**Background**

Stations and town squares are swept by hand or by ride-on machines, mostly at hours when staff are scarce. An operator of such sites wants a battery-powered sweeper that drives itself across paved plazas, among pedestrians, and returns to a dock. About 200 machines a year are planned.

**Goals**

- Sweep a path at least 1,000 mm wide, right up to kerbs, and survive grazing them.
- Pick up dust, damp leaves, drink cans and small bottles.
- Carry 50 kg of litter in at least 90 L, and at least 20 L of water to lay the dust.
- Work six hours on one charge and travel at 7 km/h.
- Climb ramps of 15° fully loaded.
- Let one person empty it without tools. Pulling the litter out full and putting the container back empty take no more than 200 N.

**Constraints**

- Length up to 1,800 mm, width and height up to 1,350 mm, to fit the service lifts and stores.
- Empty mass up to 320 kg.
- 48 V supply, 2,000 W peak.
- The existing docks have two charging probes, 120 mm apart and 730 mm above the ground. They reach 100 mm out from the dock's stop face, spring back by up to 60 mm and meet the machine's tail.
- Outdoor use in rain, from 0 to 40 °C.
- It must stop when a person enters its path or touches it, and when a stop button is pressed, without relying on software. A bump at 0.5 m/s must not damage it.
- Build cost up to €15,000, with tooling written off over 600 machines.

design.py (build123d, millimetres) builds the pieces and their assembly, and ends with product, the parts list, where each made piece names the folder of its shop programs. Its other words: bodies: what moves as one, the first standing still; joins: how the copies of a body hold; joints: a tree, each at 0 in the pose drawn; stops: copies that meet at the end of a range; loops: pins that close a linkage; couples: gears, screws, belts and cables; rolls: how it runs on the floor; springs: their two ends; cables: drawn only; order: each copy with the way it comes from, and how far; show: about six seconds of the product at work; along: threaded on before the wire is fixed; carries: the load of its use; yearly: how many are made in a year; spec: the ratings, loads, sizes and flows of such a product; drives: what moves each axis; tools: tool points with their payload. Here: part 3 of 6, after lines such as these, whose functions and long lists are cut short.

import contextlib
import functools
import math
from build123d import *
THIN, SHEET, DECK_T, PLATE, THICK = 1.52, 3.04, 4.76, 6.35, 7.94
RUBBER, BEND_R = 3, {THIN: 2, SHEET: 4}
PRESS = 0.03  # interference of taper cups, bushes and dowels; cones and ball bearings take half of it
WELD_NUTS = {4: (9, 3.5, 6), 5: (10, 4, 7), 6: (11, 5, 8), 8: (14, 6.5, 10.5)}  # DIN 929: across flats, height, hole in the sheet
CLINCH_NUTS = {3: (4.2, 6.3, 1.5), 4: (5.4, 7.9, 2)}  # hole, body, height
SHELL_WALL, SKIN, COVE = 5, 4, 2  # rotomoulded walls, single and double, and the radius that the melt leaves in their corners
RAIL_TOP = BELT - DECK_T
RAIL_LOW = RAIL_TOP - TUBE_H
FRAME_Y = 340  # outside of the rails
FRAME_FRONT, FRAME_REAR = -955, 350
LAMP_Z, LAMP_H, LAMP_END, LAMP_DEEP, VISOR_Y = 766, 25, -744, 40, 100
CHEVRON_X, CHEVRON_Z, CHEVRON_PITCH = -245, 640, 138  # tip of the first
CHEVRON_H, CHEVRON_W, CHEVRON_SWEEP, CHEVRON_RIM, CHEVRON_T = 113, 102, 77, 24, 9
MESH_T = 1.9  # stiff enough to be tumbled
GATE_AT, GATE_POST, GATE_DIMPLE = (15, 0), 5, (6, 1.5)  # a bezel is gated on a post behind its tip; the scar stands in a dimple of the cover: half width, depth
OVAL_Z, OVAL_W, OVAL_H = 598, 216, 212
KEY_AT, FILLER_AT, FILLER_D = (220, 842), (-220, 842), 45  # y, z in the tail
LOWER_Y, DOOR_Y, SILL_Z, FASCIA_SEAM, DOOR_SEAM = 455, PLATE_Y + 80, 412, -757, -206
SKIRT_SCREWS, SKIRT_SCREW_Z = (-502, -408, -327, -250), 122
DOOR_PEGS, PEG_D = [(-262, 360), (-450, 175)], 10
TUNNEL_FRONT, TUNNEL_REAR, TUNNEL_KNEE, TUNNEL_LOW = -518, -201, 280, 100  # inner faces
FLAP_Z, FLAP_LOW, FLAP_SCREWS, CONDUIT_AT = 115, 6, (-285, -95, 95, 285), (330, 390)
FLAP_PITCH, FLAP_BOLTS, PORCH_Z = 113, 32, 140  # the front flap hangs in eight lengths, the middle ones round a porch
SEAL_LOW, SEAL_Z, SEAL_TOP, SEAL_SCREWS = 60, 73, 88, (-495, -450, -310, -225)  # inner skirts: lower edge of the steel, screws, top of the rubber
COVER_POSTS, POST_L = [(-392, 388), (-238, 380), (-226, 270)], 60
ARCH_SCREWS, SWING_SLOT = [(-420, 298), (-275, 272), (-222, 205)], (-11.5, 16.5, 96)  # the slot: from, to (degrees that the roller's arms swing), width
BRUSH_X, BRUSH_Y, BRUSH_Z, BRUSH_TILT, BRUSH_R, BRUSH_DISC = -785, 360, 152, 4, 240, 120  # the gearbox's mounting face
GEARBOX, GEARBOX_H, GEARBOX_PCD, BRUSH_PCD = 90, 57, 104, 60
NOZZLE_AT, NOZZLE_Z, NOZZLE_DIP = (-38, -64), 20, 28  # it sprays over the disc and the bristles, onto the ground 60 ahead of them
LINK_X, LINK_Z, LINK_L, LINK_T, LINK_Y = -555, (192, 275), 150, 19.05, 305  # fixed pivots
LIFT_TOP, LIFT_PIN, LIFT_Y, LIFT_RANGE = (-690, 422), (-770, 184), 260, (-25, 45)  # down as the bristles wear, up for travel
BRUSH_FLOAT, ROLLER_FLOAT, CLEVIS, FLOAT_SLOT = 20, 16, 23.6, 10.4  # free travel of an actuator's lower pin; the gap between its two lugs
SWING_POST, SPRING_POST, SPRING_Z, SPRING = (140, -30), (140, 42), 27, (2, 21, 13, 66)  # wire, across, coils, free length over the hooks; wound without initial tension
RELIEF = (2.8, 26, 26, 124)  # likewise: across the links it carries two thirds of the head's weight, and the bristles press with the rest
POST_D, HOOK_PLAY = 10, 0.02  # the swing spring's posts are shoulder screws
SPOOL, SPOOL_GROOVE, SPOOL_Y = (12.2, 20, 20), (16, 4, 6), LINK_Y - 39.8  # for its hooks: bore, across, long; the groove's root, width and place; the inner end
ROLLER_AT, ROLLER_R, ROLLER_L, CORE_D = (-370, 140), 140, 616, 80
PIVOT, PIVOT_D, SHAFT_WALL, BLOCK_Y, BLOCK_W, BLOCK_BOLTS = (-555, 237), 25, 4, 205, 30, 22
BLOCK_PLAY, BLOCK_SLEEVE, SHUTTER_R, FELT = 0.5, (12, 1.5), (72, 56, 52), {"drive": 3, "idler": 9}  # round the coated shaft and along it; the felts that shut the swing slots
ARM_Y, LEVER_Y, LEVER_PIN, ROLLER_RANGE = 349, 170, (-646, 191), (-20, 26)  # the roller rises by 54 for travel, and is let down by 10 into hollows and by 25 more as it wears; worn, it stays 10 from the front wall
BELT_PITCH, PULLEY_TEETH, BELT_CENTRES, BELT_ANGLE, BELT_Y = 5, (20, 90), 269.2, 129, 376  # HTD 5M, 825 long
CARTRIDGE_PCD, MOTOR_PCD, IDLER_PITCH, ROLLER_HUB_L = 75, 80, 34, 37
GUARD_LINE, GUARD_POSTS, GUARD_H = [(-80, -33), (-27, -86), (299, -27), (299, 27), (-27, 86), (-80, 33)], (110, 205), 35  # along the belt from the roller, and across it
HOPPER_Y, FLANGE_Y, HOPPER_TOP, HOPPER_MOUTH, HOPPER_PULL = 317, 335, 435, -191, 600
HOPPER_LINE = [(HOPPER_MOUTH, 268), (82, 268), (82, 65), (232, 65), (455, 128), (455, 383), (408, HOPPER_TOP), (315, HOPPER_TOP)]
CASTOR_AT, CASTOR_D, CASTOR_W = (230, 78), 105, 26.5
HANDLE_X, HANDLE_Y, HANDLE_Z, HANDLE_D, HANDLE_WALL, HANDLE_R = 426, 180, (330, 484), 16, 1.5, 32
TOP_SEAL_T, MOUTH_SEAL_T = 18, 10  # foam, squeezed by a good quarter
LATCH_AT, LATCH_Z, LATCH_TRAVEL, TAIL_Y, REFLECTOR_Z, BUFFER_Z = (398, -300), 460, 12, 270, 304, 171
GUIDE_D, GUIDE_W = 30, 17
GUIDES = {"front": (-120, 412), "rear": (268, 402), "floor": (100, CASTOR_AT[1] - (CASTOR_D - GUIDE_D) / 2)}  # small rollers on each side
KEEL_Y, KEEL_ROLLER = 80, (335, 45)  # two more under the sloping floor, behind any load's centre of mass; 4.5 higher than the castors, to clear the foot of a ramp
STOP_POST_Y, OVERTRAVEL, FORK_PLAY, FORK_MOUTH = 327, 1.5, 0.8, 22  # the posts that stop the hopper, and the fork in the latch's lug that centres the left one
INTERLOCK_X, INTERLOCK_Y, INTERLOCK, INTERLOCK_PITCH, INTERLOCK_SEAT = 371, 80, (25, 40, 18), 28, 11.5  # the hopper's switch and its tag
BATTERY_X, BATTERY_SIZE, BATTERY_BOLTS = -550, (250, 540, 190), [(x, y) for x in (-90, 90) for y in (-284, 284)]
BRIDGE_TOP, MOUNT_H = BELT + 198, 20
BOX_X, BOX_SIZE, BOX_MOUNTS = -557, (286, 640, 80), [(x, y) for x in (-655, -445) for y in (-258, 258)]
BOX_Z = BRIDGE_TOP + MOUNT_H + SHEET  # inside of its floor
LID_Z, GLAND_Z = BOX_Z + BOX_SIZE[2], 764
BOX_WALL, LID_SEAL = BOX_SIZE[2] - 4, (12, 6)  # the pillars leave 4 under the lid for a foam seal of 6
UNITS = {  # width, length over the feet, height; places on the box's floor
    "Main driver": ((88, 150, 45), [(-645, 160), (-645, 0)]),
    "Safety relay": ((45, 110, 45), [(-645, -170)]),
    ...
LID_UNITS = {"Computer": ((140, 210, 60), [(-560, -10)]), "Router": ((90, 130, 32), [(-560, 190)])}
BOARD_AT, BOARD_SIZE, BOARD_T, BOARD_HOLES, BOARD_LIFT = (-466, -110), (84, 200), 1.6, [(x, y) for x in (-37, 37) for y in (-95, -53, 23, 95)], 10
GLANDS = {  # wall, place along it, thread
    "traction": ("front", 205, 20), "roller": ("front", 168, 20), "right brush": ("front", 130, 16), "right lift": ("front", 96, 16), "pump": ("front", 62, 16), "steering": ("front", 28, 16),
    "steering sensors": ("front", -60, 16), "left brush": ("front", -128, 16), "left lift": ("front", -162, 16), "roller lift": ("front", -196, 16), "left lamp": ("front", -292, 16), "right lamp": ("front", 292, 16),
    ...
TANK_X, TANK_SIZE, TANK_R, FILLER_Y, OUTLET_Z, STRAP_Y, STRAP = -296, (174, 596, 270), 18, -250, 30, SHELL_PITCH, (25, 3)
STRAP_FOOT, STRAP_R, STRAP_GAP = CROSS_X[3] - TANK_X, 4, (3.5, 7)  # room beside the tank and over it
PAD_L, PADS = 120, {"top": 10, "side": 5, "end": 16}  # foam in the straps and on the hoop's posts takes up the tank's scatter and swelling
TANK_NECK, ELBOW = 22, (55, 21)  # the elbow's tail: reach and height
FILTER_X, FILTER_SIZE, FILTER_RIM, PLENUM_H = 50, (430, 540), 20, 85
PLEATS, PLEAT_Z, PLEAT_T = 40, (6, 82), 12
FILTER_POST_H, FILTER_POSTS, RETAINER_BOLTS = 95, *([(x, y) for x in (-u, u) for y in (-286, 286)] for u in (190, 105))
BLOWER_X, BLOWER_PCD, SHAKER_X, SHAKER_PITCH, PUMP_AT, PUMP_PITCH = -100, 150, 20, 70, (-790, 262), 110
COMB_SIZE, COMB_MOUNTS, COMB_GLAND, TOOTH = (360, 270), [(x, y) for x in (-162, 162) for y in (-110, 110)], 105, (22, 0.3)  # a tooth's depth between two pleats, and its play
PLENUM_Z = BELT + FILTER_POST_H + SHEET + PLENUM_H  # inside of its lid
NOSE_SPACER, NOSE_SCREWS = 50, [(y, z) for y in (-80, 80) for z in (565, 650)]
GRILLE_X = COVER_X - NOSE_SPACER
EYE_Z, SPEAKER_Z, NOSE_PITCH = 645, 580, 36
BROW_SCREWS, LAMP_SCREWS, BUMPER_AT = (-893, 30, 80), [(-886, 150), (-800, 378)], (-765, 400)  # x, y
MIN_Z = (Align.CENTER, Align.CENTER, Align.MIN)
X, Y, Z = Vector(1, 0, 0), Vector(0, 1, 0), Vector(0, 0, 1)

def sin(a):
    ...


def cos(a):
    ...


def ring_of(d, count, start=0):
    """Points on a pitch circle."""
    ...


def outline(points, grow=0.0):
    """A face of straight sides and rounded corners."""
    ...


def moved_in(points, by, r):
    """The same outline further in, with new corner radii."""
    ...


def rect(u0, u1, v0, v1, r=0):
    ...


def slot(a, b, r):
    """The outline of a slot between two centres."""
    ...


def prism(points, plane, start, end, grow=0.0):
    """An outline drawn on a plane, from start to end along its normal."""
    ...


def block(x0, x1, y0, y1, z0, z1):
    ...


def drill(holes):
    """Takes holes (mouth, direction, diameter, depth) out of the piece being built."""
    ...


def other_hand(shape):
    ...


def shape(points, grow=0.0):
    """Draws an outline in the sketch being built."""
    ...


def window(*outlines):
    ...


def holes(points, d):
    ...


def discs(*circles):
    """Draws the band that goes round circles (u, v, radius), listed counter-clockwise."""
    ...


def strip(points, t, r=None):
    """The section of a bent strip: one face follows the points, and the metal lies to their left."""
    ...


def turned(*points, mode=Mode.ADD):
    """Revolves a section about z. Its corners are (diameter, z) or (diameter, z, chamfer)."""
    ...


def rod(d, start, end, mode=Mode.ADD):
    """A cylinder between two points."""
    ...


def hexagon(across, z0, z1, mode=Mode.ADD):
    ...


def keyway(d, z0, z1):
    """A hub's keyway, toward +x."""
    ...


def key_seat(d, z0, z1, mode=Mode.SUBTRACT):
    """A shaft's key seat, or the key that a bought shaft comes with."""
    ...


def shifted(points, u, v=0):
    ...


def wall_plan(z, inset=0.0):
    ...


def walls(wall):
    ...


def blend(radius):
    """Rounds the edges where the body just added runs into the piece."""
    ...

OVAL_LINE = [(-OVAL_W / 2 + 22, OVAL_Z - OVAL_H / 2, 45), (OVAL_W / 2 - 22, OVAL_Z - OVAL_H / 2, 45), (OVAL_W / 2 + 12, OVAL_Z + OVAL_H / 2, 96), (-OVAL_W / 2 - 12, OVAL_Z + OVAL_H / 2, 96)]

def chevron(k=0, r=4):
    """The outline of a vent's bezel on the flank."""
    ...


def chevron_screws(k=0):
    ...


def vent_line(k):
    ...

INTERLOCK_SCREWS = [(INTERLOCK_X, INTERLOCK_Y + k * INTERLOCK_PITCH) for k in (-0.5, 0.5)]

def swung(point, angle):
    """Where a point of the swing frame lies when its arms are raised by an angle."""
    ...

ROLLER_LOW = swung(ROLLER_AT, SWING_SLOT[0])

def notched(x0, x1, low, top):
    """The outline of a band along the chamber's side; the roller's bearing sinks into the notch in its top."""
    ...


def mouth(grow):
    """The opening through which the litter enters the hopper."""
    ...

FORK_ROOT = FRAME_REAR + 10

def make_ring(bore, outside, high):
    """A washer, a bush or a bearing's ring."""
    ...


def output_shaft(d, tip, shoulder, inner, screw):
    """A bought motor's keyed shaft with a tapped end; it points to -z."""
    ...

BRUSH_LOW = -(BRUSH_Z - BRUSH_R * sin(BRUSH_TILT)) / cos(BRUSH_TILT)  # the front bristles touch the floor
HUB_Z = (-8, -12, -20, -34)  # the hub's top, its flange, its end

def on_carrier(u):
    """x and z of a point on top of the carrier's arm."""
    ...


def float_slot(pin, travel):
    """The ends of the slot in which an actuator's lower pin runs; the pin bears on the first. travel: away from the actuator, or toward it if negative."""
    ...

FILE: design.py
def make_tension_spring(sizes, length):
    """Its length is taken over both hooks, which go round y. The coils are drawn as a tube"""
    wire, across, _, _ = sizes
    r = (across - wire) / 2
    with BuildPart() as spring:
        turned((across - 2 * wire, 2 * r), (across, 2 * r), (across, length - 2 * r), (across - 2 * wire, length - 2 * r))
        for end, way in ((0, 1), (length, -1)):
            with BuildLine(Plane.XZ) as hook:
                Line((r, end + way * 2 * r), (r, end + way * across / 2))
                TangentArc((r, end + way * across / 2), (-r, end + way * across / 2), tangent=(0, -way))
            with BuildSketch(Plane((r, 0, end + way * 2 * r))):
                Circle(wire / 2 - HOOK_PLAY)
            sweep(path=hook.line)
    return spring.part


SPRING_L = math.dist(SWING_POST, SPRING_POST) + POST_D + 2 * SPRING[0]  # each hook bears on the far side of its post


def make_swing_spring():
    return make_tension_spring(SPRING, SPRING_L)


RELIEF_ENDS = [(LINK_X, LINK_Z[1]), (LINK_X - LINK_L, LINK_Z[0])]  # the upper link's fixed pivot and the lower link's moving one: the lift stays nearly even over the travel
RELIEF_L = math.dist(*RELIEF_ENDS) + SPOOL_GROOVE[0] + 2 * RELIEF[0]  # each hook bears on the far side of its spool's groove


def make_relief_spring():
    return make_tension_spring(RELIEF, RELIEF_L)


def make_spring_spool():
    """Turns on a link's screw, beside the link; a hook of the relief spring lies in its groove."""
    (bore, across, length), (root, width, at) = SPOOL, SPOOL_GROOVE
    with BuildPart() as spool:
        turned((bore, 0, 0.3), (across, 0, 0.3), (across, length, 0.3), (bore, length, 0.3))
        turned((root, at - width / 2), (across, at - width / 2), (across, at + width / 2), (root, at + width / 2), mode=Mode.SUBTRACT)
    return spool.part


def make_carrier_upright():
    x, top = LINK_X - LINK_L, LINK_Z[1] + 17
    with BuildPart() as upright:
        with BuildSketch(Plane.XZ):
            shape([on_carrier(69), on_carrier(100), (x + 17, top, 16), (x - 17, top, 16)])
            holes([(x, z) for z in LINK_Z], 10)
        extrude(amount=THICK)
    return upright.part


def make_carrier_lug():
    """Two make a clevis. The carrier hangs on the pin, and is free to ride up over it."""
    ends = (x0, z0), (x1, z1) = float_slot(LIFT_PIN, BRUSH_FLOAT)
    with BuildPart() as lug:
        with BuildSketch(Plane.XZ):
            shape([on_carrier(84), (x0 + 14, z0 + 13, 12), (x0 - 10, z0 + 15, 12), (x1 - 18, z1 - 12, 12), (x1 + 13, z1 - 15, 12), on_carrier(40)])
            window(slot(*ends, FLOAT_SLOT / 2))
        extrude(amount=THICK)
    return lug.part


def make_tangle_guard():
    with BuildPart() as guard:
        turned((82.9, 0), (88.9, 0), (88.9, -10), (82.9, -10))
    return guard.part


def make_link():
    with BuildPart() as link:
        with BuildSketch():
            shape(slot((0, 0), (-LINK_L, 0), 14))
            holes([(0, 0), (-LINK_L, 0)], 16)
        extrude(amount=LINK_T)
    return link.part


def make_brush_motor():
    """90 frame: pilot 40, four bolts on 104."""
    half = GEARBOX / 2
    with BuildPart() as motor:
        add(prism(rect(-half, half, -half, half, 6), Plane.XY, 0, GEARBOX_H))
        turned((0, -4), (40, -4, 0.5), (40, 0), (80, 0), (80, 142), (82, 142), (82, 157, 4), (0, 157))
        drill([((u, v, 0), Z, 8.5, GEARBOX_H) for u, v in ring_of(GEARBOX_PCD, 4, 45)] + [((0, 0, -4), Z, 18.06, 34)])
    return motor.part


def make_brush_shaft():
    with BuildPart() as shaft:
        output_shaft(15, HUB_Z[3] + 0.5, HUB_Z[0], 29.9, 6)
    return shaft.part


def make_brush_hub():
    top, back, face, end = HUB_Z
    with BuildPart() as hub:
        turned((15, end, 0.5), (36, end, 1), (36, face), (78, face, 0.5), (78, back, 0.5), (30, back), (30, top, 0.5), (15, top, 0.5))
        keyway(15, end, top)
        drill([((u, v, face), Z, 6, back - face) for u, v in ring_of(BRUSH_PCD, 3, 60)])
    return hub.part


def bristle_root(mode):
    """The knotted ends of the bundles, which are locked in the disc"""
    low = HUB_Z[3] - 2
    turned((190, low), (210, low), (210, low + 3), (218, low + 3), (218, low + 6), (182, low + 6), (182, low + 3), (190, low + 3), mode=mode)


def make_brush_disc():
    face, end = HUB_Z[2:]
    with BuildPart() as disc:
        turned((36.4, end + 2), (150, end + 2), (154, end - 2), (2 * BRUSH_DISC, end - 2), (2 * BRUSH_DISC, face - 6), (2 * BRUSH_DISC - 30, face), (36.4, face))
        bristle_root(Mode.SUBTRACT)
        drill([((u, v, face), -Z, 6.6, 14) for u, v in ring_of(BRUSH_PCD, 3, 60)])
    return disc.part


def make_bristles():
    """Sixty bundles that flare out from the disc's rim."""
    rings = []
    for z, outer, groove in ((HUB_Z[3] - 2, BRUSH_DISC, 2), (BRUSH_LOW, BRUSH_R, 9)):
        rings.append(Wire.make_polygon([((outer - groove * (k % 2)) * cos(3 * k), (outer - groove * (k % 2)) * sin(3 * k), z) for k in range(120)]))
    with BuildPart() as bristles:
        add(Solid.make_loft(rings, ruled=True))
        turned((0, HUB_Z[3] - 2), (170, HUB_Z[3] - 2), (2 * BRUSH_R - 130, BRUSH_LOW), (0, BRUSH_LOW), mode=Mode.SUBTRACT)
        bristle_root(Mode.ADD)
    return bristles.part


NOZZLE_WAY = Vector(-cos(NOZZLE_DIP), 0, -sin(NOZZLE_DIP))  # of its jet


def make_nozzle():
    centre = Z * NOZZLE_Z
    with BuildPart() as nozzle:
        hexagon(14, 0, 6)
        turned((0, -15), (10, -15, 1), (10, 0), (12, 0), (12, NOZZLE_Z), (0, NOZZLE_Z))
        rod(16, centre + NOZZLE_WAY * 14, centre - NOZZLE_WAY * 14)
        rod(8, centre + NOZZLE_WAY * 20, centre - NOZZLE_WAY * 32)
        rod(3, centre + NOZZLE_WAY * 20, centre - NOZZLE_WAY * 32, Mode.SUBTRACT)
    return nozzle.part


def eye(width, bore):
    """An actuator's or a strut's eye about y, with a shank toward +z."""
    add(prism(slot((0, 0), (0, bore), bore * 0.9), Plane.XZ, -width / 2, width / 2))
    rod(bore, (0, -width, 0), (0, width, 0), Mode.SUBTRACT)


def make_actuator():
    """205 between its eyes when drawn in, stroke 100; z points along the rod."""
    with BuildPart() as case:
        eye(19.8, 10.05)
        add(prism(slot((0, 0), (38, 0), 22), Plane.XY, 18, 48))
        rod(33, (0, 0, 48), (0, 0, 183))
        rod(38, (38, 0, 48), (38, 0, 125))
        drill([((0, 0, 183), -Z, 19.86, 158)])
    return case.part


def make_actuator_rod():
    with BuildPart() as part:
        eye(19.8, 10.05)
        rod(19.8, (0, 0, 10), (0, 0, 175))
    return part.part


# ================================================================ Roller. The bearing cartridge's z points outward from the inner face of its arm.
MOTOR_AT = (ROLLER_AT[0] + BELT_CENTRES * cos(BELT_ANGLE), ROLLER_AT[1] + BELT_CENTRES * sin(BELT_ANGLE))
ARM_WAY = (Vector(*ROLLER_AT) - Vector(*PIVOT)).normalized()
IDLER_BOLTS = [(PIVOT[0] - s * IDLER_PITCH * ARM_WAY.Y, PIVOT[1] + s * IDLER_PITCH * ARM_WAY.X) for s in (1, -1)]
CARTRIDGE, BEARING_W, PULLEY_W = (-36, 6), 14, 22  # two 6204
SHAFT_END, PULLEY_END = CARTRIDGE[0] - ROLLER_HUB_L, BELT_Y - ARM_Y + PULLEY_W / 2
CROSS_SHAFT = (-ARM_Y - 2 * THICK, ARM_Y + THICK)
SHUTTER = (*swung(ROLLER_AT, SWING_SLOT[1] - SWING_SLOT[0]), SHUTTER_R[1])  # with the roller at its lowest, this lobe lies over the slot's upper end

LOW_SHUTTER = (*ROLLER_LOW, SHUTTER_R[2])  # and with a new roller on the ground, this one over its lower end


def make_cross_shaft():
    with BuildPart() as shaft:
        bore, (start, end) = PIVOT_D - 2 * SHAFT_WALL, CROSS_SHAFT
        turned((bore, start), (PIVOT_D, start), (PIVOT_D, end), (bore, end))
    return shaft.part


def cartridge_holes():
    holes([ROLLER_AT], 60.2)
    holes(shifted(ring_of(CARTRIDGE_PCD, 4, 45), *ROLLER_AT), 6.6)


def make_drive_arm():
    """The motor's holes are slots along the belt, to tension it. It is also the back of the belt's guard."""
    du, dv = 2 * cos(BELT_ANGLE), 2 * sin(BELT_ANGLE)
    with BuildPart() as arm:
        with BuildSketch(Plane.XZ):
            discs((*PIVOT, 24), LOW_SHUTTER, (*ROLLER_AT, 82), SHUTTER, (*MOTOR_AT, 52))
            holes([PIVOT], PIVOT_D + 0.3)
            cartridge_holes()
            window(*[slot((u - du, v - dv), (u + du, v + dv), r) for u, v, r in [(*MOTOR_AT, 25.2)] + [(u, v, 3.3) for u, v in shifted(ring_of(MOTOR_PCD, 4, BELT_ANGLE + 45), *MOTOR_AT)]])
            holes([(ROLLER_AT[0] + u * cos(BELT_ANGLE), ROLLER_AT[1] + u * sin(BELT_ANGLE)) for u in GUARD_POSTS], 6)
        extrude(amount=THICK)
    return arm.part


def make_belt_guard():
    """Drawn as it is folded: the lid's inner face on z = 0, x along the belt from the roller."""
    r = BEND_R[THIN] + THIN
    lid = moved_in(GUARD_LINE, r, 0)
    with BuildPart() as guard:
        add(prism(lid, Plane.XY, -THIN, 0))
        for a, b in zip(map(Vector, lid), map(Vector, lid[1:] + lid[:1])):
            add(prism(strip([(-1, -THIN), (r, -THIN), (r, GUARD_H - 4.5)], THIN), Plane(b, x_dir=(b - a).cross(Z), z_dir=a - b), 1, (b - a).length - 1))
        drill([((u, 0, 0), -Z, d, THIN) for u, d in [(0, 32), (BELT_CENTRES, 24)] + [(u, 6.6) for u in GUARD_POSTS]])
    return guard.part


def make_idler_head():
    with BuildPart() as head:
        with BuildSketch(Plane.XZ):
            shape(slot(*IDLER_BOLTS, 21))
            holes([PIVOT], PIVOT_D + 0.3)
            holes(IDLER_BOLTS, 8)
        extrude(amount=THICK)
    return head.part


def make_idler_plate():
    """Centres on the end of the cross shaft; with two bolts and the arch plate off, the roller comes out."""
    with BuildPart() as plate:
        with BuildSketch(Plane.XZ):
            discs((*IDLER_BOLTS[0], 21), (*IDLER_BOLTS[1], 21), LOW_SHUTTER, (*ROLLER_AT, SHUTTER_R[0]), SHUTTER)
            holes([PIVOT], PIVOT_D + 0.3)
            holes(IDLER_BOLTS, 9)
            cartridge_holes()
            window([(-520, 258, 15), (-538, 212, 15), (-452, 128, 15), (-412, 256, 15)])
        extrude(amount=THICK)
    return plate.part


def make_felt(end):
    """Glued to an arm, it slides on the chamber's wall and shuts the swing slot."""
    with BuildPart() as felt:
        with BuildSketch(Plane.XZ):
            discs(LOW_SHUTTER, (*ROLLER_AT, SHUTTER_R[0]), SHUTTER)
            holes([ROLLER_AT], 91)
        extrude(amount=FELT[end])
    return felt.part


def make_drive_felt():
    return make_felt("drive")


def make_idler_felt():
    return make_felt("idler")


def make_lift_lever():
    """Two make a clevis. The roller's weight holds them up against the pin, and they are free to sink from it."""
    ends = float_slot(LEVER_PIN, -ROLLER_FLOAT)
    with BuildPart() as lever:
        with BuildSketch(Plane.XZ):
            discs((*PIVOT, 22), (*ends[1], 13), (*ends[0], 13))
            holes([PIVOT], PIVOT_D + 0.3)
            window(slot(*ends, FLOAT_SLOT / 2))
        extrude(amount=THICK)
    return lever.part


def make_thrust_ring():
    with BuildPart() as ring:
        with BuildSketch(Plane.XZ):
            Circle(20)
            holes([(0, 0)], PIVOT_D + 0.3)
        extrude(amount=SHEET)
    return ring.part


BLOCK_DEEP = TUNNEL_FRONT - SHEET - PIVOT[0]


def make_pivot_block():
    """Half of a split bearing; the shaft lies along z."""
    with BuildPart() as half:
        with BuildSketch():
            shape(rect(0, BLOCK_DEEP, -BLOCK_BOLTS - 11, BLOCK_BOLTS + 11))
            holes([(0, 0)], PIVOT_D + BLOCK_PLAY)
        extrude(amount=BLOCK_W / 2, both=True)
        drill([((0, s * BLOCK_BOLTS, 0), X, BLOCK_SLEEVE[0] + 0.2, BLOCK_DEEP) for s in (-1, 1)])
    return half.part


def make_block_sleeve():
    """Takes the bolt's force, so that the acetal isn't squeezed onto the shaft."""
    d, wall = BLOCK_SLEEVE
    return make_ring(d - 2 * wall, d, 2 * BLOCK_DEEP)


def make_cartridge():
    (inner, outer), fit = CARTRIDGE, 47 - PRESS / 2
    with BuildPart() as housing:
        turned((fit, inner, 0.5), (60, inner, 1), (60, -8), (90, -8, 0.5), (90, 0, 0.5), (60, 0), (60, outer, 0.5), (fit, outer, 0.5), (fit, outer - BEARING_W), (41, outer - BEARING_W), (41, inner + BEARING_W), (fit, inner + BEARING_W))
        drill([((u, v, 0), -Z, 6, 8) for u, v in ring_of(CARTRIDGE_PCD, 4, 45)])
    return housing.part


def make_bearing_outer():
    w = BEARING_W
    with BuildPart() as ring:
        turned((28.66, 0), (47, 0, 0.6), (47, w, 0.6), (28.66, w), (28.66, w - 3.47), (38.06, w - 3.47), (38.06, 3.47), (28.66, 3.47))
    return ring.part


def make_bearing_inner():
    """The inner ring with its row of balls."""
    w = BEARING_W
    with BuildPart() as ring:
        turned((20, 0, 0.6), (28.6, 0), (28.6, 3.5), (38, 3.5), (38, w - 3.5), (28.6, w - 3.5), (28.6, w), (20, w, 0.6))
    return ring.part


def make_bearing_spacer():
    length = CARTRIDGE[1] - CARTRIDGE[0] - 2 * BEARING_W
    with BuildPart() as spacer:
        turned((20.2, 0, 0.3), (27, 0, 0.3), (27, length, 0.3), (20.2, length, 0.3))
    return spacer.part


KEY_Z = (SHAFT_END + 6, PULLEY_END - 29)  # two keys 6 x 6 x 25


def make_roller_shaft(end, keys):
    start = SHAFT_END + 1
    with BuildPart() as shaft:
        turned((0, start), (20, start, 0.8), (20, end - 1, 0.8), (0, end - 1))
        for z in keys:
            key_seat(20, z, z + 25)
        drill([((0, 0, start), Z, 8, 18), ((0, 0, end - 1), -Z, 8, 18)])
    return shaft.part


def make_drive_shaft():
    return make_roller_shaft(PULLEY_END, KEY_Z)


def make_idler_shaft():
    return make_roller_shaft(CARTRIDGE[1], KEY_Z[:1])


HUB_FACE, LUG = CARTRIDGE[0] - 7, (10, 7)  # where the roller's core ends; width of its lugs, and 3 less than their depth


def make_roller_hub():
    with BuildPart() as hub:
        turned((20, SHAFT_END, 0.5), (CORE_D - 0.4, SHAFT_END, 3), (CORE_D - 0.4, HUB_FACE), (90, HUB_FACE, 0.5), (90, CARTRIDGE[0] - 2, 0.5), (28, CARTRIDGE[0] - 2), (28, CARTRIDGE[0]), (20, CARTRIDGE[0], 0.5))
        keyway(20, SHAFT_END, CARTRIDGE[0])
        add([prism(slot((0, s * (CORE_D / 2 - LUG[1] + 2)), (0, s * CORE_D), LUG[0] / 2 + 0.3), Plane.XY, SHAFT_END, HUB_FACE - 4) for s in (-1, 1)], mode=Mode.SUBTRACT)
    return hub.part


def make_roller():
    """A hollow core with two lugs in each end, and twelve rows of tufts."""
    half = ROLLER_L / 2
    with BuildPart() as roller:
        turned((CORE_D, -half, 1), (116, -half), (116, half), (CORE_D, half, 1), (CORE_D, half - 32), (104, half - 32), (104, 32 - half), (CORE_D, 32 - half))
        add([prism(slot((0, s * (CORE_D / 2 - LUG[1] + 2)), (0, s * (CORE_D / 2 + 4)), LUG[0] / 2), Plane.XY, *sorted((e * (half - 6), e * (half - 32)))) for s in (-1, 1) for e in (-1, 1)])
        add([Rot(0, 0, 30 * k) * prism([(56, -4), (ROLLER_R - 0.5, -9), (ROLLER_R, 0), (ROLLER_R - 0.5, 9), (56, 4)], Plane.XY, 3 - half, half - 3) for k in range(12)])
    return roller.part


def make_roller_motor():
    """Its shaft points to -z."""
    with BuildPart() as motor:
        turned((0, -3), (50, -3, 0.5), (50, 0), (96, 0, 1), (96, 14), (92, 14), (92, 165), (96, 165), (96, 190, 5), (0, 190))
        drill([((u, v, 0), Z, 6, 12) for u, v in ring_of(MOTOR_PCD, 4, 45)] + [((0, 0, -3), Z, 17.06, 33)])
    return motor.part


def make_motor_shaft():
    with BuildPart() as shaft:
        output_shaft(14, 0.5 - PULLEY_END, PULLEY_W - PULLEY_END, 29.9, 5)
    return shaft.part


def pulley_r(count):
    """Over the teeth: 0.57 inside the belt's pitch line."""
    return count * BELT_PITCH / (2 * math.pi) - 0.57


def toothed_rim(count, z0, z1):
    with BuildSketch(Plane.XY.offset(z0)) as rim:
        Circle(pulley_r(count))
        holes(ring_of(2 * pulley_r(count) - 1.2, count), 3.1)
    extrude(rim.sketch, z1 - z0)


def make_motor_pulley():
    with BuildPart() as pulley:
        toothed_rim(PULLEY_TEETH[0], 2.5, PULLEY_W - 2.5)
        for z in (0, PULLEY_W - 2.5):
            rod(36, (0, 0, z), (0, 0, z + 2.5))
        drill([((0, 0, 0), Z, 14, PULLEY_W)])
        keyway(14, 0, PULLEY_W)
    return pulley.part


def make_roller_pulley():
    back = PULLEY_END - PULLEY_W
    with BuildPart() as pulley:
        toothed_rim(PULLEY_TEETH[1], back, PULLEY_END)
        rod(28, (0, 0, CARTRIDGE[1]), (0, 0, back))
        drill([((0, 0, CARTRIDGE[1]), Z, 20, 40)] + [((u, v, back), Z, 34, PULLEY_W) for u, v in ring_of(84, 6, 30)])
        keyway(20, CARTRIDGE[1], PULLEY_END)
    return pulley.part


def make_belt():
    """Its teeth are left off"""
    with BuildPart() as belt:
        for grow, mode in ((1.75, Mode.ADD), (0.01, Mode.SUBTRACT)):
            with BuildSketch(Plane.XZ):
                discs((*MOTOR_AT, pulley_r(PULLEY_TEETH[0]) + grow), (*ROLLER_AT, pulley_r(PULLEY_TEETH[1]) + grow))
            extrude(amount=7.5, both=True, mode=mode)
    return belt.part


# ================================================================ Brush chamber
FLAP_LINE, FLAP_HOLE = rect(0.5 - 3 * FLAP_PITCH, 3 * FLAP_PITCH - 0.5, FLAP_LOW, FLAP_Z + 15, 3), 7
FRONT_FLAP_LINE = rect(0.5 - FLAP_PITCH / 2, FLAP_PITCH / 2 - 0.5, FLAP_LOW, FLAP_Z + 15, 3)
INNER_SKIRT_LINE = notched(TUNNEL_FRONT - SHEET, TUNNEL_REAR + SHEET, FLAP_LOW, SEAL_TOP)


def make_flap():
    with BuildPart() as flap:
        with BuildSketch(Plane.YZ):
            shape(FLAP_LINE)
            holes([(y, FLAP_Z) for y in FLAP_SCREWS], FLAP_HOLE)
        extrude(amount=RUBBER)
    return flap.part


def make_flap_strip():
    with BuildPart() as part:
        with BuildSketch(Plane.YZ):
            shape(rect(-FRAME_Y + 15, FRAME_Y - 15, FLAP_Z - 12, FLAP_Z + 12, 3))
            holes([(y, FLAP_Z) for y in FLAP_SCREWS], 6.6)
        extrude(amount=SHEET)
    return part.part


def make_front_flap():
    with BuildPart() as flap:
        with BuildSketch(Plane.YZ):
            shape(FRONT_FLAP_LINE)
            holes([(s * FLAP_BOLTS, FLAP_Z) for s in (-1, 1)], FLAP_HOLE)
        extrude(amount=RUBBER)
    return flap.part


def make_front_strip():
    with BuildPart() as part:
        with BuildSketch(Plane.YZ):
            shape(rect(-FLAP_BOLTS - 17, FLAP_BOLTS + 17, FLAP_Z - 12, FLAP_Z + 12, 3))
            holes([(s * FLAP_BOLTS, FLAP_Z) for s in (-1, 1)], 6.6)
        extrude(amount=SHEET)
    return part.part


def make_inner_skirt():
    """Runs from flap to flap, and shuts the chamber's side and its corners"""
    with BuildPart() as skirt:
        with BuildSketch(Plane.XZ):
            shape(INNER_SKIRT_LINE)
            holes([(x, SEAL_Z) for x in SEAL_SCREWS], FLAP_HOLE)
        extrude(amount=RUBBER)
    return skirt.part


def make_inner_strip():
    with BuildPart() as part:
        with BuildSketch(Plane.XZ):
            shape(notched(SEAL_SCREWS[0] - 15, SEAL_SCREWS[-1] + 15, SEAL_Z - 11, SEAL_Z + 11))
            holes([(x, SEAL_Z) for x in SEAL_SCREWS], 6.6)
        extrude(amount=SHEET)
    return part.part


SKIRT_X, COVER_REAR = (-532, -172), DOOR_SEAM - 4
SKIRT_LINE = [(SKIRT_X[0], 12, 3), (SKIRT_X[1], 12, 3), (SKIRT_X[1], 108, 3), (COVER_REAR, 108, 3), (COVER_REAR, 140, 3), (SKIRT_X[0], 140, 3)]
SKIRT_SLOTS = [((x, SKIRT_SCREW_Z), (x, SKIRT_SCREW_Z + 8)) for x in SKIRT_SCREWS]  # it is let down as it wears


def make_chamber_cover():
    with BuildPart() as cover:
        with BuildSketch(Plane.XZ):
            shape([(SKIRT_X[0], TUNNEL_LOW, 5), (COVER_REAR, TUNNEL_LOW, 5), (COVER_REAR, SILL_Z - 6, 30), (-612, SILL_Z - 6, 20), (-612, 290, 20), (SKIRT_X[0], 175, 20)])
            holes(COVER_POSTS, 6.6)
            holes(DOOR_PEGS, PEG_D + 0.2)
            holes([(x, SKIRT_SCREW_Z) for x in SKIRT_SCREWS], WELD_NUTS[6][2])
        extrude(amount=SHEET)
    return cover.part


def make_skirt():
    with BuildPart() as skirt:
        with BuildSketch(Plane.XZ):
            shape(SKIRT_LINE)
            window(*[slot(*ends, FLAP_HOLE / 2) for ends in SKIRT_SLOTS])
        extrude(amount=RUBBER)
    return skirt.part


def make_skirt_strip():
    with BuildPart() as part:
        with BuildSketch(Plane.XZ):
            shape(rect(SKIRT_SCREWS[0] - 18, SKIRT_SCREWS[-1] + 18, SKIRT_SCREW_Z - 9, SKIRT_SCREW_Z + 15, 3))
            holes([(x, SKIRT_SCREW_Z) for x in SKIRT_SCREWS], 6.6)
        extrude(amount=SHEET)
    return part.part


def make_door_knob():
    """Its neck bears on the door's inner wall."""
    neck = LOWER_Y - DOOR_Y - SKIN + 0.5
    with BuildPart() as knob:
        turned((0, -16), (6, -16, 0.6), (6, 0), (17, 0), (17, neck), (32, neck), (32, neck + 11, 2.5), (0, neck + 11))
        drill([((u, v, neck), Z, 10, 11) for u, v in ring_of(37, 6)])
    return knob.part


MOUTH_PLANE = Plane.YZ.offset(TUNNEL_REAR + SHEET)


def mouth_seal_line():
    (inner, sill, r), outer, low, top = mouth(0)[1], HOPPER_Y + 2.8, HOPPER_LINE[0][1] - 8, RAIL_LOW - 0.2
    half = [(outer, low, r), (outer, top, 2), (inner, top, 2), (inner, sill, r)]
    return half + [(-y, z, radius) for y, z, radius in half[::-1]]


def make_mouth_seal():
    """A U on the tunnel's rear wall, against which the hopper's snout is pushed. Its legs run up to the top seal's."""
    with BuildPart() as seal:
        with BuildSketch(MOUTH_PLANE):
            shape(mouth_seal_line())
        extrude(amount=MOUTH_SEAL_T)
    return seal.part


def make_top_seal():
    """A U of soft foam under the rails. The runners lift the hopper's flanges and its rear lip against it in the last 20 of the way in."""
    front, rear, lip, outer, inner = TUNNEL_REAR + SHEET + 0.4, FRAME_REAR - 6, HOPPER_LINE[7][0] + 3, FLANGE_Y, HOPPER_Y + 3
    with BuildPart() as seal:
        with BuildSketch(Plane.XY.offset(RAIL_LOW - TOP_SEAL_T)):
            shape([(front, -outer, 2), (rear, -outer, 6), (rear, outer, 6), (front, outer, 2), (front, inner, 2), (lip, inner, 6), (lip, -inner, 6), (front, -inner, 2)])
        extrude(amount=TOP_SEAL_T)
    return seal.part


# ================================================================ Hopper: a drawer that rolls on the runners, with 5 of room at each side
HOPPER_IN = HOPPER_Y - SHEET


def make_hopper_side_left():
    fold, rear, (x, z) = HOPPER_TOP - SHEET - BEND_R[SHEET] - 3, HOPPER_LINE[6][0], GUIDES["floor"]
    ear = [(HOPPER_LINE[2][0], z - 11, 10), (x + 14, z - 11, 10), (x + 32, HOPPER_LINE[2][1], 10)]
    with BuildPart() as side:
        with BuildSketch(Plane.XZ.offset(HOPPER_IN)):
            shape(HOPPER_LINE[:2] + ear + HOPPER_LINE[3:6] + [(rear + 3, HOPPER_TOP - 3.5), (rear + 3, fold), (HOPPER_MOUTH, fold)])
            holes([CASTOR_AT], 10.2)
            holes(GUIDES.values(), 8.2)
        extrude(amount=SHEET)
        add(prism(strip([(-HOPPER_IN, fold), (-HOPPER_IN, HOPPER_TOP), (-FLANGE_Y, HOPPER_TOP)], SHEET), Plane.YZ, HOPPER_MOUTH, rear))
        add(prism([(HOPPER_MOUTH, 9 - FLANGE_Y), (HOPPER_MOUTH, -FLANGE_Y), (HOPPER_MOUTH + 30, -FLANGE_Y)], Plane.XY, fold, HOPPER_TOP), mode=Mode.SUBTRACT)  # lead-in
    return side.part


def make_hopper_side_right():
    return other_hand(make_hopper_side_left())


def make_hopper_front():
    x, z = HOPPER_LINE[2]
    with BuildPart() as front:
        add(prism(strip(HOPPER_LINE[:2] + [(x, z + THIN)], THIN), Plane.XZ, -HOPPER_IN, HOPPER_IN))
    return front.part


def make_hopper_floor():
    (x0, z0), (x1, z1) = HOPPER_LINE[5:7]
    slope = Plane((HANDLE_X, 0, z0 + (z1 - z0) * (HANDLE_X - x0) / (x1 - x0)), x_dir=(x0 - x1, 0, z0 - z1), z_dir=(z1 - z0, 0, x0 - x1))
    steep, r = (z1 - z0) / (x0 - x1), HANDLE_D / 2 + 0.2
    reach = HANDLE_D / 2 * math.hypot(1, steep) - r  # the handle's upright legs pass the slope in slots, whose ends locate them
    with BuildPart() as floor:
        add(prism(strip(HOPPER_LINE[2:], THIN), Plane.XZ, -HOPPER_IN, HOPPER_IN))
        add(block(HOPPER_LINE[7][0], x1 - 4, -HOPPER_IN - 2.6, HOPPER_IN + 2.6, z1 - THIN, z1))  # the lip reaches into the sides' bends, where it is welded
        add([prism(slot((-reach, s * HANDLE_Y), (reach + THIN * steep, s * HANDLE_Y), r), slope, -3, 1) for s in (-1, 1)], mode=Mode.SUBTRACT)
        add(prism(shifted(rect(-4.05, 4.3 + OVERTRAVEL, -7, 7, 2), *LATCH_AT), Plane.XY, HOPPER_TOP - THIN, HOPPER_TOP), mode=Mode.SUBTRACT)  # the mouth seal pushes its front edge onto the plunger
        drill([((x0, s * TAIL_Y, BUFFER_Z), -X, 6.6, THIN) for s in (-1, 1)] + [((x, y, HOPPER_TOP), -Z, 4.5, THIN) for x, y in INTERLOCK_SCREWS])
    return floor.part


def make_handle_gusset():
    """Ties a leg of the handle to the rear wall."""
    leg, (wall, knee) = HANDLE_X + HANDLE_D / 2, HOPPER_LINE[5]
    with BuildPart() as gusset:
        with BuildSketch(Plane.XZ):
            shape([(leg, HANDLE_Z[0] + 3), (wall - THIN, HANDLE_Z[0] - 20), (wall - THIN, knee - 6), (leg, knee - 6)])
        extrude(amount=SHEET)
    return gusset.part


def make_keel():
    """A rib under the sloping floor. Out of the machine, a loaded hopper leans on the roller in it and can't tip over backward."""
    (x0, z0), (x1, z1), (x, z) = *HOPPER_LINE[3:5], KEEL_ROLLER
    on_floor = lambda u, drop=0, r=0: (u, z0 + (z1 - z0) * (u - x0) / (x1 - x0) - drop, r)
    with BuildPart() as keel:
        with BuildSketch(Plane.XZ):
            shape([on_floor(x0 + 6), on_floor(x0 + 6, 4, 2), (x - 6, z - 11, 20), (x + 8, z - 11, 12), on_floor(x1 - 8, 4, 2), on_floor(x1 - 8)])
            holes([KEEL_ROLLER], 8.2)
        extrude(amount=SHEET)
    return keel.part


def make_stop_post():
    """Stands on a flange of the hopper. Its toe strikes the end of the rail, just past the latch; its finger enters the fork of the latch's lug."""
    toe, finger, step, top = FRAME_REAR + OVERTRAVEL, FORK_ROOT + OVERTRAVEL + 3, LATCH_Z - 4, RAIL_TOP - 3
    with BuildPart() as post:
        with BuildSketch(Plane.XZ):
            shape([(toe, HOPPER_TOP), (HOPPER_LINE[6][0] - 4, HOPPER_TOP), (HOPPER_LINE[6][0] - 4, HOPPER_TOP + 5, 3), (finger + 16, top, 4), (finger, top, 2), (finger, step, 2), (toe, step, 2)])
        extrude(amount=THICK)
    return post.part


def make_hopper_handle():
    low, top = HANDLE_Z
    with BuildPart() as handle:
        with BuildLine(Plane.YZ):
            FilletPolyline((-HANDLE_Y, low), (-HANDLE_Y, top), (HANDLE_Y, top), (HANDLE_Y, low), radius=HANDLE_R)
        with BuildSketch(Plane((0, -HANDLE_Y, low))):
            Circle(HANDLE_D / 2)
            Circle(HANDLE_D / 2 - HANDLE_WALL, mode=Mode.SUBTRACT)
        sweep()
    return handle.part


def make_castor():
    w = CASTOR_W
    with BuildPart() as castor:
        turned((12.1, 0, 0.5), (CASTOR_D, 0, 3), (CASTOR_D, w + 4, 3), (66, w + 4), (58, w), (12.1, w, 0.5))
    return castor.part


def make_guide_roller():
    """The head of its screw lies sunk in it."""
    with BuildPart() as roller:
        turned((10.1, 0, 0.5), (GUIDE_D, 0, 1), (GUIDE_D, GUIDE_W, 1), (18, GUIDE_W), (18, 9.5), (10.1, 9.5, 0.5))
    return roller.part


def make_interlock():
    """The hopper's switch, or its coded tag; they face each other across 7."""
    w, l, h = INTERLOCK
    with BuildPart() as case:
        add(prism(rect(-w / 2, w / 2, -l / 2, l / 2, 3), Plane.XY, 0, h))
        drill([((0, k * INTERLOCK_PITCH, h), -Z, d, deep) for k in (-0.5, 0.5) for d, deep in ((4.5, h), (8, h - INTERLOCK_SEAT))])
    return case.part


def make_tail_reflector():
    with BuildPart() as reflector:
        loft([Plane.XY.offset(z) * outline(rect(-45, 45, -28, 28, 8), -z / 5) for z in (0, 12)], ruled=True)
    return reflector.part


def make_plunger_body():
    with BuildPart() as body:
        turned((0, -26), (16, -26, 0.9), (16, 0), (0, 0))
        hexagon(19, 0, 8)
        drill([((0, 0, -26), Z, 8.06, 34)])
    return body.part


def make_plunger_pin():
    with BuildPart() as pin:
        turned((0, -26 - LATCH_TRAVEL), (8, -26 - LATCH_TRAVEL, 0.6), (8, 8.1), (19, 8.1), (19, 18), (31, 25, 2), (31, 33, 2), (18, 37), (0, 37))
    return pin.part


# ================================================================ On the deck
def make_battery():
    w, l, h = BATTERY_SIZE
    with BuildPart() as battery:
        add(prism(rect(-w / 2, w / 2, -l / 2, l / 2, 10), Plane.XY, 0, h))
        add(prism(rect(-w / 2 + 15, w / 2 - 15, -l / 2 - 27, l / 2 + 27, 6), Plane.XY, 0, 4))
        add(prism(slot((-60, h - 50), (60, h - 50), 9), Plane.XZ, l / 2, l / 2 + 30))  # handle
        add(block(-48, 48, -l / 2 - 20, -l / 2, h - 60, h - 40), mode=Mode.SUBTRACT)
        add(block(-30, 30, l / 2, l / 2 + 20, h - 70, h - 36))  # main plug
        add(block(40, 100, l / 2, l / 2 + 20, 70, 110))  # charging plug
        rod(44, (-75, l / 2, 110), (-75, l / 2 + 25, 110))  # isolator
        drill([((x, y, 0), Z, 9, 4) for x, y in BATTERY_BOLTS])
    return battery.part


def tray(w, l, high):
    """Folded from one sheet: the floor's inner face on z = 0, four walls, open corners."""
    r = BEND_R[SHEET] + SHEET
    for plane, half, along_wall in ((Plane.XZ, w / 2, l / 2), (Plane.YZ, l / 2, w / 2)):
        add(prism(strip([(-half, high), (-half, -SHEET), (half, -SHEET), (half, high)], SHEET), plane, r + 1 - along_wall, along_wall - r - 1))
        add([prism(rect(*sorted((s * half, s * (half - SHEET))), r + 1, high), plane, SHEET + 0.3 - along_wall, along_wall - SHEET - 0.3) for s in (-1, 1)])


def gland_seat(name):
    wall, at, _ = GLANDS[name]
    way = {"front": -X, "rear": X, "right": Y}[wall]
    return Plane((at, BOX_SIZE[1] / 2, GLAND_Z) if wall == "right" else (BOX_X + way.X * BOX_SIZE[0] / 2, at, GLAND_Z), z_dir=way)


def unit_screws(units):
    return [(x, y + s * (size[1] / 2 - 6)) for size, places in units.values() for x, y in places for s in (-1, 1)]


def gland_holes(*walls):
    seats = [(gland_seat(name), d) for name, (wall, _, d) in GLANDS.items() if wall in walls]
    return [(seat.origin - Vector(BOX_X, 0, BOX_Z), -seat.z_dir, d + 0.5, SHEET) for seat, d in seats]


def make_control_box():
    """A U, whose two ends are welded in all round."""
    w, l, _ = BOX_SIZE
    with BuildPart() as box:
        add(prism(strip([(-w / 2, BOX_WALL), (-w / 2, -SHEET), (w / 2, -SHEET), (w / 2, BOX_WALL)], SHEET), Plane.XZ, -l / 2, l / 2))
        for points, d in ((BOX_MOUNTS, 6.6), (unit_screws(UNITS), CLINCH_NUTS[4][0]), (shifted(BOARD_HOLES, *BOARD_AT), CLINCH_NUTS[3][0])):
            drill([((x - BOX_X, y, 0), -Z, d, SHEET) for x, y in points])
        drill(gland_holes("front", "rear"))
    return box.part


def make_box_end():
    """The right one takes the battery's gland, the left one a vent plug."""
    half = BOX_SIZE[0] / 2 - SHEET
    with BuildPart() as end:
        with BuildSketch(Plane.XZ):
            shape([(-half, 0, BEND_R[SHEET]), (half, 0, BEND_R[SHEET]), (half, BOX_WALL), (-half, BOX_WALL)])
            holes([(0, GLAND_Z - BOX_Z)], GLANDS["battery"][2] + 0.5)
        extrude(amount=SHEET)
    return end.part


def over_rim(grow):
    """The middle of the box's rim, moved outward."""
    u, v = ((size - SHEET) / 2 + grow for size in BOX_SIZE[:2])
    return rect(-u, u, -v, v, 3)


def make_lid_seal():
    width, t = LID_SEAL
    with BuildPart() as seal:
        with BuildSketch():
            shape(over_rim(width / 2))
            window(over_rim(-width / 2))
        extrude(amount=t)
    return seal.part


def make_box_lid():
    with BuildPart() as lid:
        with BuildSketch():
            shape(over_rim(LID_SEAL[0] / 2 + 0.5))
            holes(shifted(BOX_MOUNTS, -BOX_X), 6.6)
            holes(shifted(unit_screws(LID_UNITS), -BOX_X), CLINCH_NUTS[4][0])
        extrude(amount=SHEET)
    return lid.part


def make_unit(name):
    """A cased electronic unit with two feet, through which a driver sheds its heat into the box; the computer and the converters have fins."""
    w, l, h = {**UNITS, **LID_UNITS}[name][0]
    with BuildPart() as unit:
        add(prism(rect(-w / 2, w / 2, -l / 2, l / 2, 3), Plane.XY, 0, 3))
        add(prism(rect(-w / 2, w / 2, 12 - l / 2, l / 2 - 12, 3), Plane.XY, 3, h))
        if name.split()[0] in ("Computer", "Converter"):
            add([block(x - 2.5, x + 2.5, -l, l, h - 8, h) for x in range(9 - w // 2, w // 2 - 6, 9)], mode=Mode.SUBTRACT)
        if name == "Router":
            for x in (-25, 25):
                rod(9, (x, l / 2 - 25, h), (x, l / 2 - 25, h + 50))  # aerials
        drill([((0, s * (l / 2 - 6), 0), Z, 4.5, 3) for s in (-1, 1)])
    return unit.part


def make_controller_board():
    w, l = BOARD_SIZE
    with BuildPart() as board:
        with BuildSketch():
            Rectangle(w, l)
            holes(BOARD_HOLES, 3.2)
        extrude(amount=BOARD_T)
    return board.part


@functools.cache
def tank_body(wall):
    w, l, h = TANK_SIZE
    with BuildPart() as body:
        add(block(wall - w / 2, w / 2 - wall, wall - l / 2, l / 2 - wall, wall, h - wall))
        fillet(body.edges(), TANK_R - wall)
        rod(70 - 2 * wall, (0, FILLER_Y, h - 10), (0, FILLER_Y, h + TANK_NECK - wall))
        blend(3 + wall)
        fillet(body.faces().sort_by(Axis.Z)[-1].edges(), 8 - wall)
    return body.part


def tank_holes():
    w, l, h = TANK_SIZE
    return [((0, FILLER_Y, h + TANK_NECK), -Z, FILLER_D, 10), ((50, l / 2, OUTLET_Z), -Y, 14, 10)]


def make_tank():
    with BuildPart() as tank:
        add(tank_body(0))
        add(tank_body(SKIN), mode=Mode.SUBTRACT)
        drill(tank_holes())
    return tank.part


def push_in(wall):
    """The outside of a rubber fitting: a flange, a neck 1 larger than its hole, and a bead behind the wall."""
    return (FILLER_D + 13, 4, 1), (FILLER_D + 13, 0), (FILLER_D + 1, 0), (FILLER_D + 1, -wall), (FILLER_D + 3, -wall), (FILLER_D - 1, -wall - 8)


def make_tank_elbow():
    reach, z = ELBOW
    with BuildPart() as elbow:
        turned((0, 2 * z), (40, 2 * z, 4), (40, 4), *push_in(SKIN), (32, -SKIN - 8), (32, 2 * z - 4), (0, 2 * z - 4))
        rod(32, (12, 0, z), (reach, 0, z))
        rod(26, (0, 0, z), (reach, 0, z), Mode.SUBTRACT)
        rod(32, (0, 0, 0), (0, 0, 2 * z - 4), Mode.SUBTRACT)
    return elbow.part


def make_filler_neck():
    with BuildPart() as neck:
        turned((36, 4), *push_in(SHELL_WALL), (32, -26), (32, -50), (26, -50), (26, -24), (40, -11), (40, 0), (36, 0))
    return neck.part


def make_tank_cap():
    with BuildPart() as cap:
        turned((2, 10), (52, 10, 2), (52, 0), (37, 0), (37, -4), (39, -4), (35, -11), (29, -11), (29, 5), (2, 5))  # 1 larger than its hole, with a bead behind the lip
    return cap.part


def make_tank_outlet():
    with BuildPart() as outlet:
        turned((6, -9), (13, -9), (17, -SKIN), (15, -SKIN), (15, 0), (22, 0), (22, 4), (10, 4), (10, 20, 1), (6, 20))  # likewise
    return outlet.part


STRAP_HOLES = [((s * STRAP_FOOT, 0, STRAP[1]), -Z, 6.6, STRAP[1]) for s in (-1, 1)]


def strap_line():
    w, h = TANK_SIZE[0] + 2 * STRAP_GAP[0], TANK_SIZE[2] + STRAP_GAP[1]
    return [(-STRAP_FOOT - 10, 0), (-w / 2, 0), (-w / 2, h), (w / 2, h), (w / 2, 0), (STRAP_FOOT + 10, 0)]


def make_tank_strap():
    with BuildPart() as strap:
        add(prism(strip(strap_line(), STRAP[1], STRAP_R), Plane.XZ, -STRAP[0] / 2, STRAP[0] / 2))
        drill(STRAP_HOLES)
    return strap.part


def make_tank_pad(where):
    with BuildPart() as pad:
        Box(PAD_L, STRAP[0], PADS[where], align=MIN_Z)
    return pad.part


def make_pump():
    with BuildPart() as pump:
        add(prism(rect(-PUMP_PITCH / 2 - 10, PUMP_PITCH / 2 + 10, -25, 25, 6), Plane.XY, 0, 6))
        rod(48, (-42, 0, 29), (10, 0, 29))
        add(prism(rect(-27, 27, 6, 60, 8), Plane.YZ, 10, 42))
        rod(10, (26, -42, 40), (26, 42, 40))
        rod(8, (26, -35, 40), (8, -35, 40))  # the outlet's second tail
        drill([((k * PUMP_PITCH, 0, 0), Z, 6.6, 6) for k in (-0.5, 0.5)])
    return pump.part


PLEAT_STEP = (FILTER_SIZE[0] - 2 * FILTER_RIM) / (2 * PLEATS)  # from a ridge to the next fold


def make_filter():
    """Forty pleats in a frame 96 high; its two gaskets of 3 are drawn as they are squeezed, by a good third."""
    (w, l), h = FILTER_SIZE, DECK_T + FILTER_POST_H
    rim = FILTER_RIM + 3
    pleats = [(FILTER_RIM - w / 2 + k * PLEAT_STEP, PLEAT_Z[1 - k % 2]) for k in range(2 * PLEATS + 1)]
    with BuildPart() as part:
        add(prism(rect(-w / 2, w / 2, -l / 2, l / 2, 6), Plane.XY, 0, h))
        add(prism(rect(rim - w / 2, w / 2 - rim, rim - l / 2, l / 2 - rim, 12), Plane.XY, 0, h), mode=Mode.SUBTRACT)
        add(prism(pleats + shifted(pleats[::-1], 0, PLEAT_T), Plane.XZ, FILTER_RIM - l / 2, l / 2 - FILTER_RIM))
    return part.part


def make_filter_clamp():
    w, l = FILTER_SIZE
    with BuildPart() as clamp:
        with BuildSketch():
            shape(rect(-w / 2 - 6, w / 2 + 6, -l / 2 - 32, l / 2 + 32, 12))
            window(rect(FILTER_RIM - w / 2, w / 2 - FILTER_RIM, FILTER_RIM - l / 2, l / 2 - FILTER_RIM, 10))
            holes(FILTER_POSTS, 9)
        extrude(amount=SHEET)
    return clamp.part


def make_filter_retainer():
    """With the hopper out, four bolts drop it and the filter into the hopper's bay."""
    w, l = FILTER_SIZE
    x, y = RETAINER_BOLTS[-1]
    quarter = [(w / 2 + 3, l / 2 + 6, 8), (x + 22, l / 2 + 6, 5), (x + 12, y + 11, 8), (x - 12, y + 11, 8), (x - 22, l / 2 + 6, 5)]
    half = quarter + [(-u, v, r) for u, v, r in quarter[::-1]]
    with BuildPart() as retainer:
        with BuildSketch():
            shape(half + [(-u, -v, r) for u, v, r in half])
            window(rect(FILTER_RIM - w / 2, w / 2 - FILTER_RIM, FILTER_RIM - l / 2, l / 2 - FILTER_RIM, 10))
            holes(RETAINER_BOLTS, 6.6)
        extrude(amount=-SHEET)
    return retainer.part


BLOWER_SCREWS, SHAKER_SCREWS = shifted(ring_of(BLOWER_PCD, 4, 45), BLOWER_X), [(SHAKER_X, k * SHAKER_PITCH) for k in (-0.5, 0.5)]
COMB_Z = PLENUM_Z - MOUNT_H

def make_plenum():
    """Drawn as it is folded; it lies upside down on the filter's clamp, and its corners are welded shut with that seam."""
    w, l = FILTER_SIZE
    with BuildPart() as plenum:
        tray(w - 10, l - 16, PLENUM_H)
        drill([((BLOWER_X, 0, 0), -Z, 110, SHEET), ((COMB_GLAND, 0, 0), -Z, 16.5, SHEET)] + [((u, v, 0), -Z, 6.6, SHEET) for u, v in BLOWER_SCREWS + COMB_MOUNTS])
    return plenum.part


def make_shaker_comb():
    """Hangs on four rubber mounts, and carries the shaker. Its teeth stand between the pleats and beat them; those of the two legs take turns."""
    (w, l), (deep, play), ridge = COMB_SIZE, TOOTH, RAIL_TOP + PLEAT_Z[1] + PLEAT_T
    half_at = lambda z: PLEAT_STEP * (1 - (ridge - z) / (PLEAT_Z[1] - PLEAT_Z[0])) - play
    root, tip, first = ridge + 4, ridge - deep, -(2 * PLEATS - 10) / 2 * PLEAT_STEP
    with BuildPart() as comb:
        add(prism(strip([(l / 2, root), (l / 2, COMB_Z), (-l / 2, COMB_Z), (-l / 2, root)], SHEET), Plane.YZ, -w / 2, w / 2))
        for s in (-1, 1):
            for x in (s * (first + 4 * k * PLEAT_STEP) for k in range(PLEATS // 2 - 2)):
                add(prism([(x - half_at(root), root), (x - half_at(tip), tip, 2), (x + half_at(tip), tip, 2), (x + half_at(root), root)], Plane.XZ, *sorted((s * l / 2, s * (l / 2 - SHEET)))))
            add(prism(rect(*sorted((s * 15, s * (w / 2 - 25))), root + 18, COMB_Z - 20, 10), Plane.XZ, -l, l), mode=Mode.SUBTRACT)
        drill([((BLOWER_X, 0, COMB_Z), -Z, 130, SHEET), ((COMB_GLAND, 0, COMB_Z), -Z, 80, SHEET)] + [((u, v, COMB_Z), -Z, 6.6, SHEET) for u, v in COMB_MOUNTS + SHAKER_SCREWS])
    return comb.part


def make_blower():
    """It blows toward the left vents."""
    with BuildPart() as blower:
        turned((110, 0), (175, 0), (175, 14), (220, 14, 8), (220, 90, 8), (96, 90), (96, 150, 6), (0, 150), (0, 80), (200, 80), (200, 22), (110, 22))
        add(block(30, 108, -190, 0, 18, 86) - Solid.make_cylinder(100, 100))
        add(block(34, 104, -190, -10, 22, 80), mode=Mode.SUBTRACT)
        drill([((u, v, 0), Z, 6, 12) for u, v in ring_of(BLOWER_PCD, 4, 45)])
    return blower.part


def make_shaker():
    """Its axis stands upright, so it shakes the comb's soft mounts in shear, and doesn't bend the plenum's lid."""
    with BuildPart() as shaker:
        add(prism(rect(-30, 30, -SHAKER_PITCH / 2 - 10, SHAKER_PITCH / 2 + 10, 6), Plane.XY, 0, 14))
        turned((0, 14), (60, 14), (60, 28), (54, 28), (54, 62, 3), (0, 62))  # the weight's cover and the motor
        drill([((0, k * SHAKER_PITCH, 0), Z, 6, 12) for k in (-0.5, 0.5)])
    return shaker.part


# ================================================================ Fittings on the skin
BEZEL_LINE, MESH_LINE = (shifted(line, -CHEVRON_X, -CHEVRON_Z) for line in (chevron(), vent_line(0)))
BEZEL_SCREWS = shifted(chevron_screws(), -CHEVRON_X, -CHEVRON_Z)


BEZEL_WALL, BOSS_D = 3, 7


def bezel_core():
    """What is cored out from behind: a channel all round, and the room of the mesh."""
    w, deep = BEZEL_WALL, CHEVRON_T - BEZEL_WALL
    with BuildPart() as core:
        loft([Plane.XY.offset(z) * outline(moved_in(BEZEL_LINE, w + z / 3, 1.5)) for z in (0, deep)], ruled=True)
        loft([Plane.XY.offset(z) * outline(MESH_LINE, w + z / 2) for z in (MESH_T + 0.08, deep)], ruled=True, mode=Mode.SUBTRACT)
    return core.part


def make_bezel():
    with BuildPart() as bezel:
        loft([Plane.XY.offset(z) * outline(BEZEL_LINE, -z / 3) for z in (0, CHEVRON_T)], ruled=True)
        loft([Plane.XY.offset(z) * outline(MESH_LINE, z / 2) for z in (0, CHEVRON_T)], ruled=True, mode=Mode.SUBTRACT)
        add(bezel_core(), mode=Mode.SUBTRACT)
        with Locations(GATE_AT):
            Cone(GATE_POST / 2 - 0.3, GATE_POST / 2, CHEVRON_T - 1, align=MIN_Z)
        with Locations(*BEZEL_SCREWS):
            Cone(BOSS_D / 2 - 0.15, BOSS_D / 2, CHEVRON_T - 1, align=MIN_Z)
        drill([((u, v, 0), Z, 2.4, 7) for u, v in BEZEL_SCREWS])
    return bezel.part


def make_vent_mesh():
    sweep_per_mm = CHEVRON_SWEEP / CHEVRON_H
    with BuildPart() as mesh:
        with BuildSketch():
            shape(moved_in(BEZEL_LINE, BEZEL_WALL + 0.9, 2))
            holes(BEZEL_SCREWS, BOSS_D + 0.3)
            holes([GATE_AT], GATE_POST + 1)
            window(*[slot(*[(CHEVRON_W / 2 + abs(v) * sweep_per_mm + u, v) for u in (-15, 15)], 2.5) for v in range(-81, 82, 9)])
        extrude(amount=MESH_T)
    return mesh.part


def make_nose_surround():
    back = GRILLE_X - THIN
    with BuildPart() as surround:
        add(prism(OVAL_LINE, Plane.YZ, -1100, -900, 8) & walls(-7))
        add(walls(-0.3), mode=Mode.SUBTRACT)
        add(prism(OVAL_LINE, Plane.YZ, -1100, back, 1) & walls(-7))
        loft([Plane.YZ.offset(x) * outline(OVAL_LINE, grow) for x, grow in ((back, -34), (-1005, -10))], ruled=True, mode=Mode.SUBTRACT)
        drill([((back, y, z), -X, 5, 9) for y, z in NOSE_SCREWS])
    return surround.part


def make_nose_grille():
    opening = outline(OVAL_LINE, -38)
    grid = [(13 * (i + j % 2 / 2), OVAL_Z + 11 * j) for i in range(-7, 8) for j in range(-7, 8)]
    with BuildPart() as grille:
        with BuildSketch(Plane.YZ.offset(GRILLE_X - THIN)):
            shape(OVAL_LINE, -2)
            holes([p for p in grid if opening.is_inside(p) and math.hypot(p[0], p[1] - EYE_Z) > 27], 9)
            holes([(0, EYE_Z)], 38)
            holes(NOSE_SCREWS, 4.5)
        extrude(amount=THIN)
    return grille.part


def make_nose_unit(d, deep):
    """The blind-zone sensor, or the loudspeaker."""
    with BuildPart() as unit:
        turned((0, 0), (d, 0), (d, deep, 3), (d - 18, deep), (d - 26, deep - 3), (0, deep - 3))
        drill([((k * NOSE_PITCH, 0, 0), Z, 4, 9) for k in (-0.5, 0.5)])
    return unit.part


def lamp_band(outer, inner, end):
    """Draws a band round the left corner of the nose."""
    middle = LAMP_Z + LAMP_H / 2
    add(Pos(0, 0, -middle) * Face(wall_plan(middle, outer)))
    add(Pos(0, 0, -middle) * Face(wall_plan(middle, inner)), mode=Mode.SUBTRACT)
    add(outline(rect(-1000, LAMP_END - 2 - end, -500, -VISOR_Y - end)), mode=Mode.INTERSECT)


def make_light_guide():
    with BuildPart() as guide:
        with BuildSketch():
            lamp_band(0, LAMP_DEEP, 0)
            holes([(x, -y) for x, y in LAMP_SCREWS], 6)
        extrude(amount=LAMP_H / 2, both=True)
    return guide.part


def make_led_strip():
    with BuildPart() as part:
        with BuildSketch():
            lamp_band(LAMP_DEEP, LAMP_DEEP + 3, 12)
        extrude(amount=6, both=True)
    return part.part
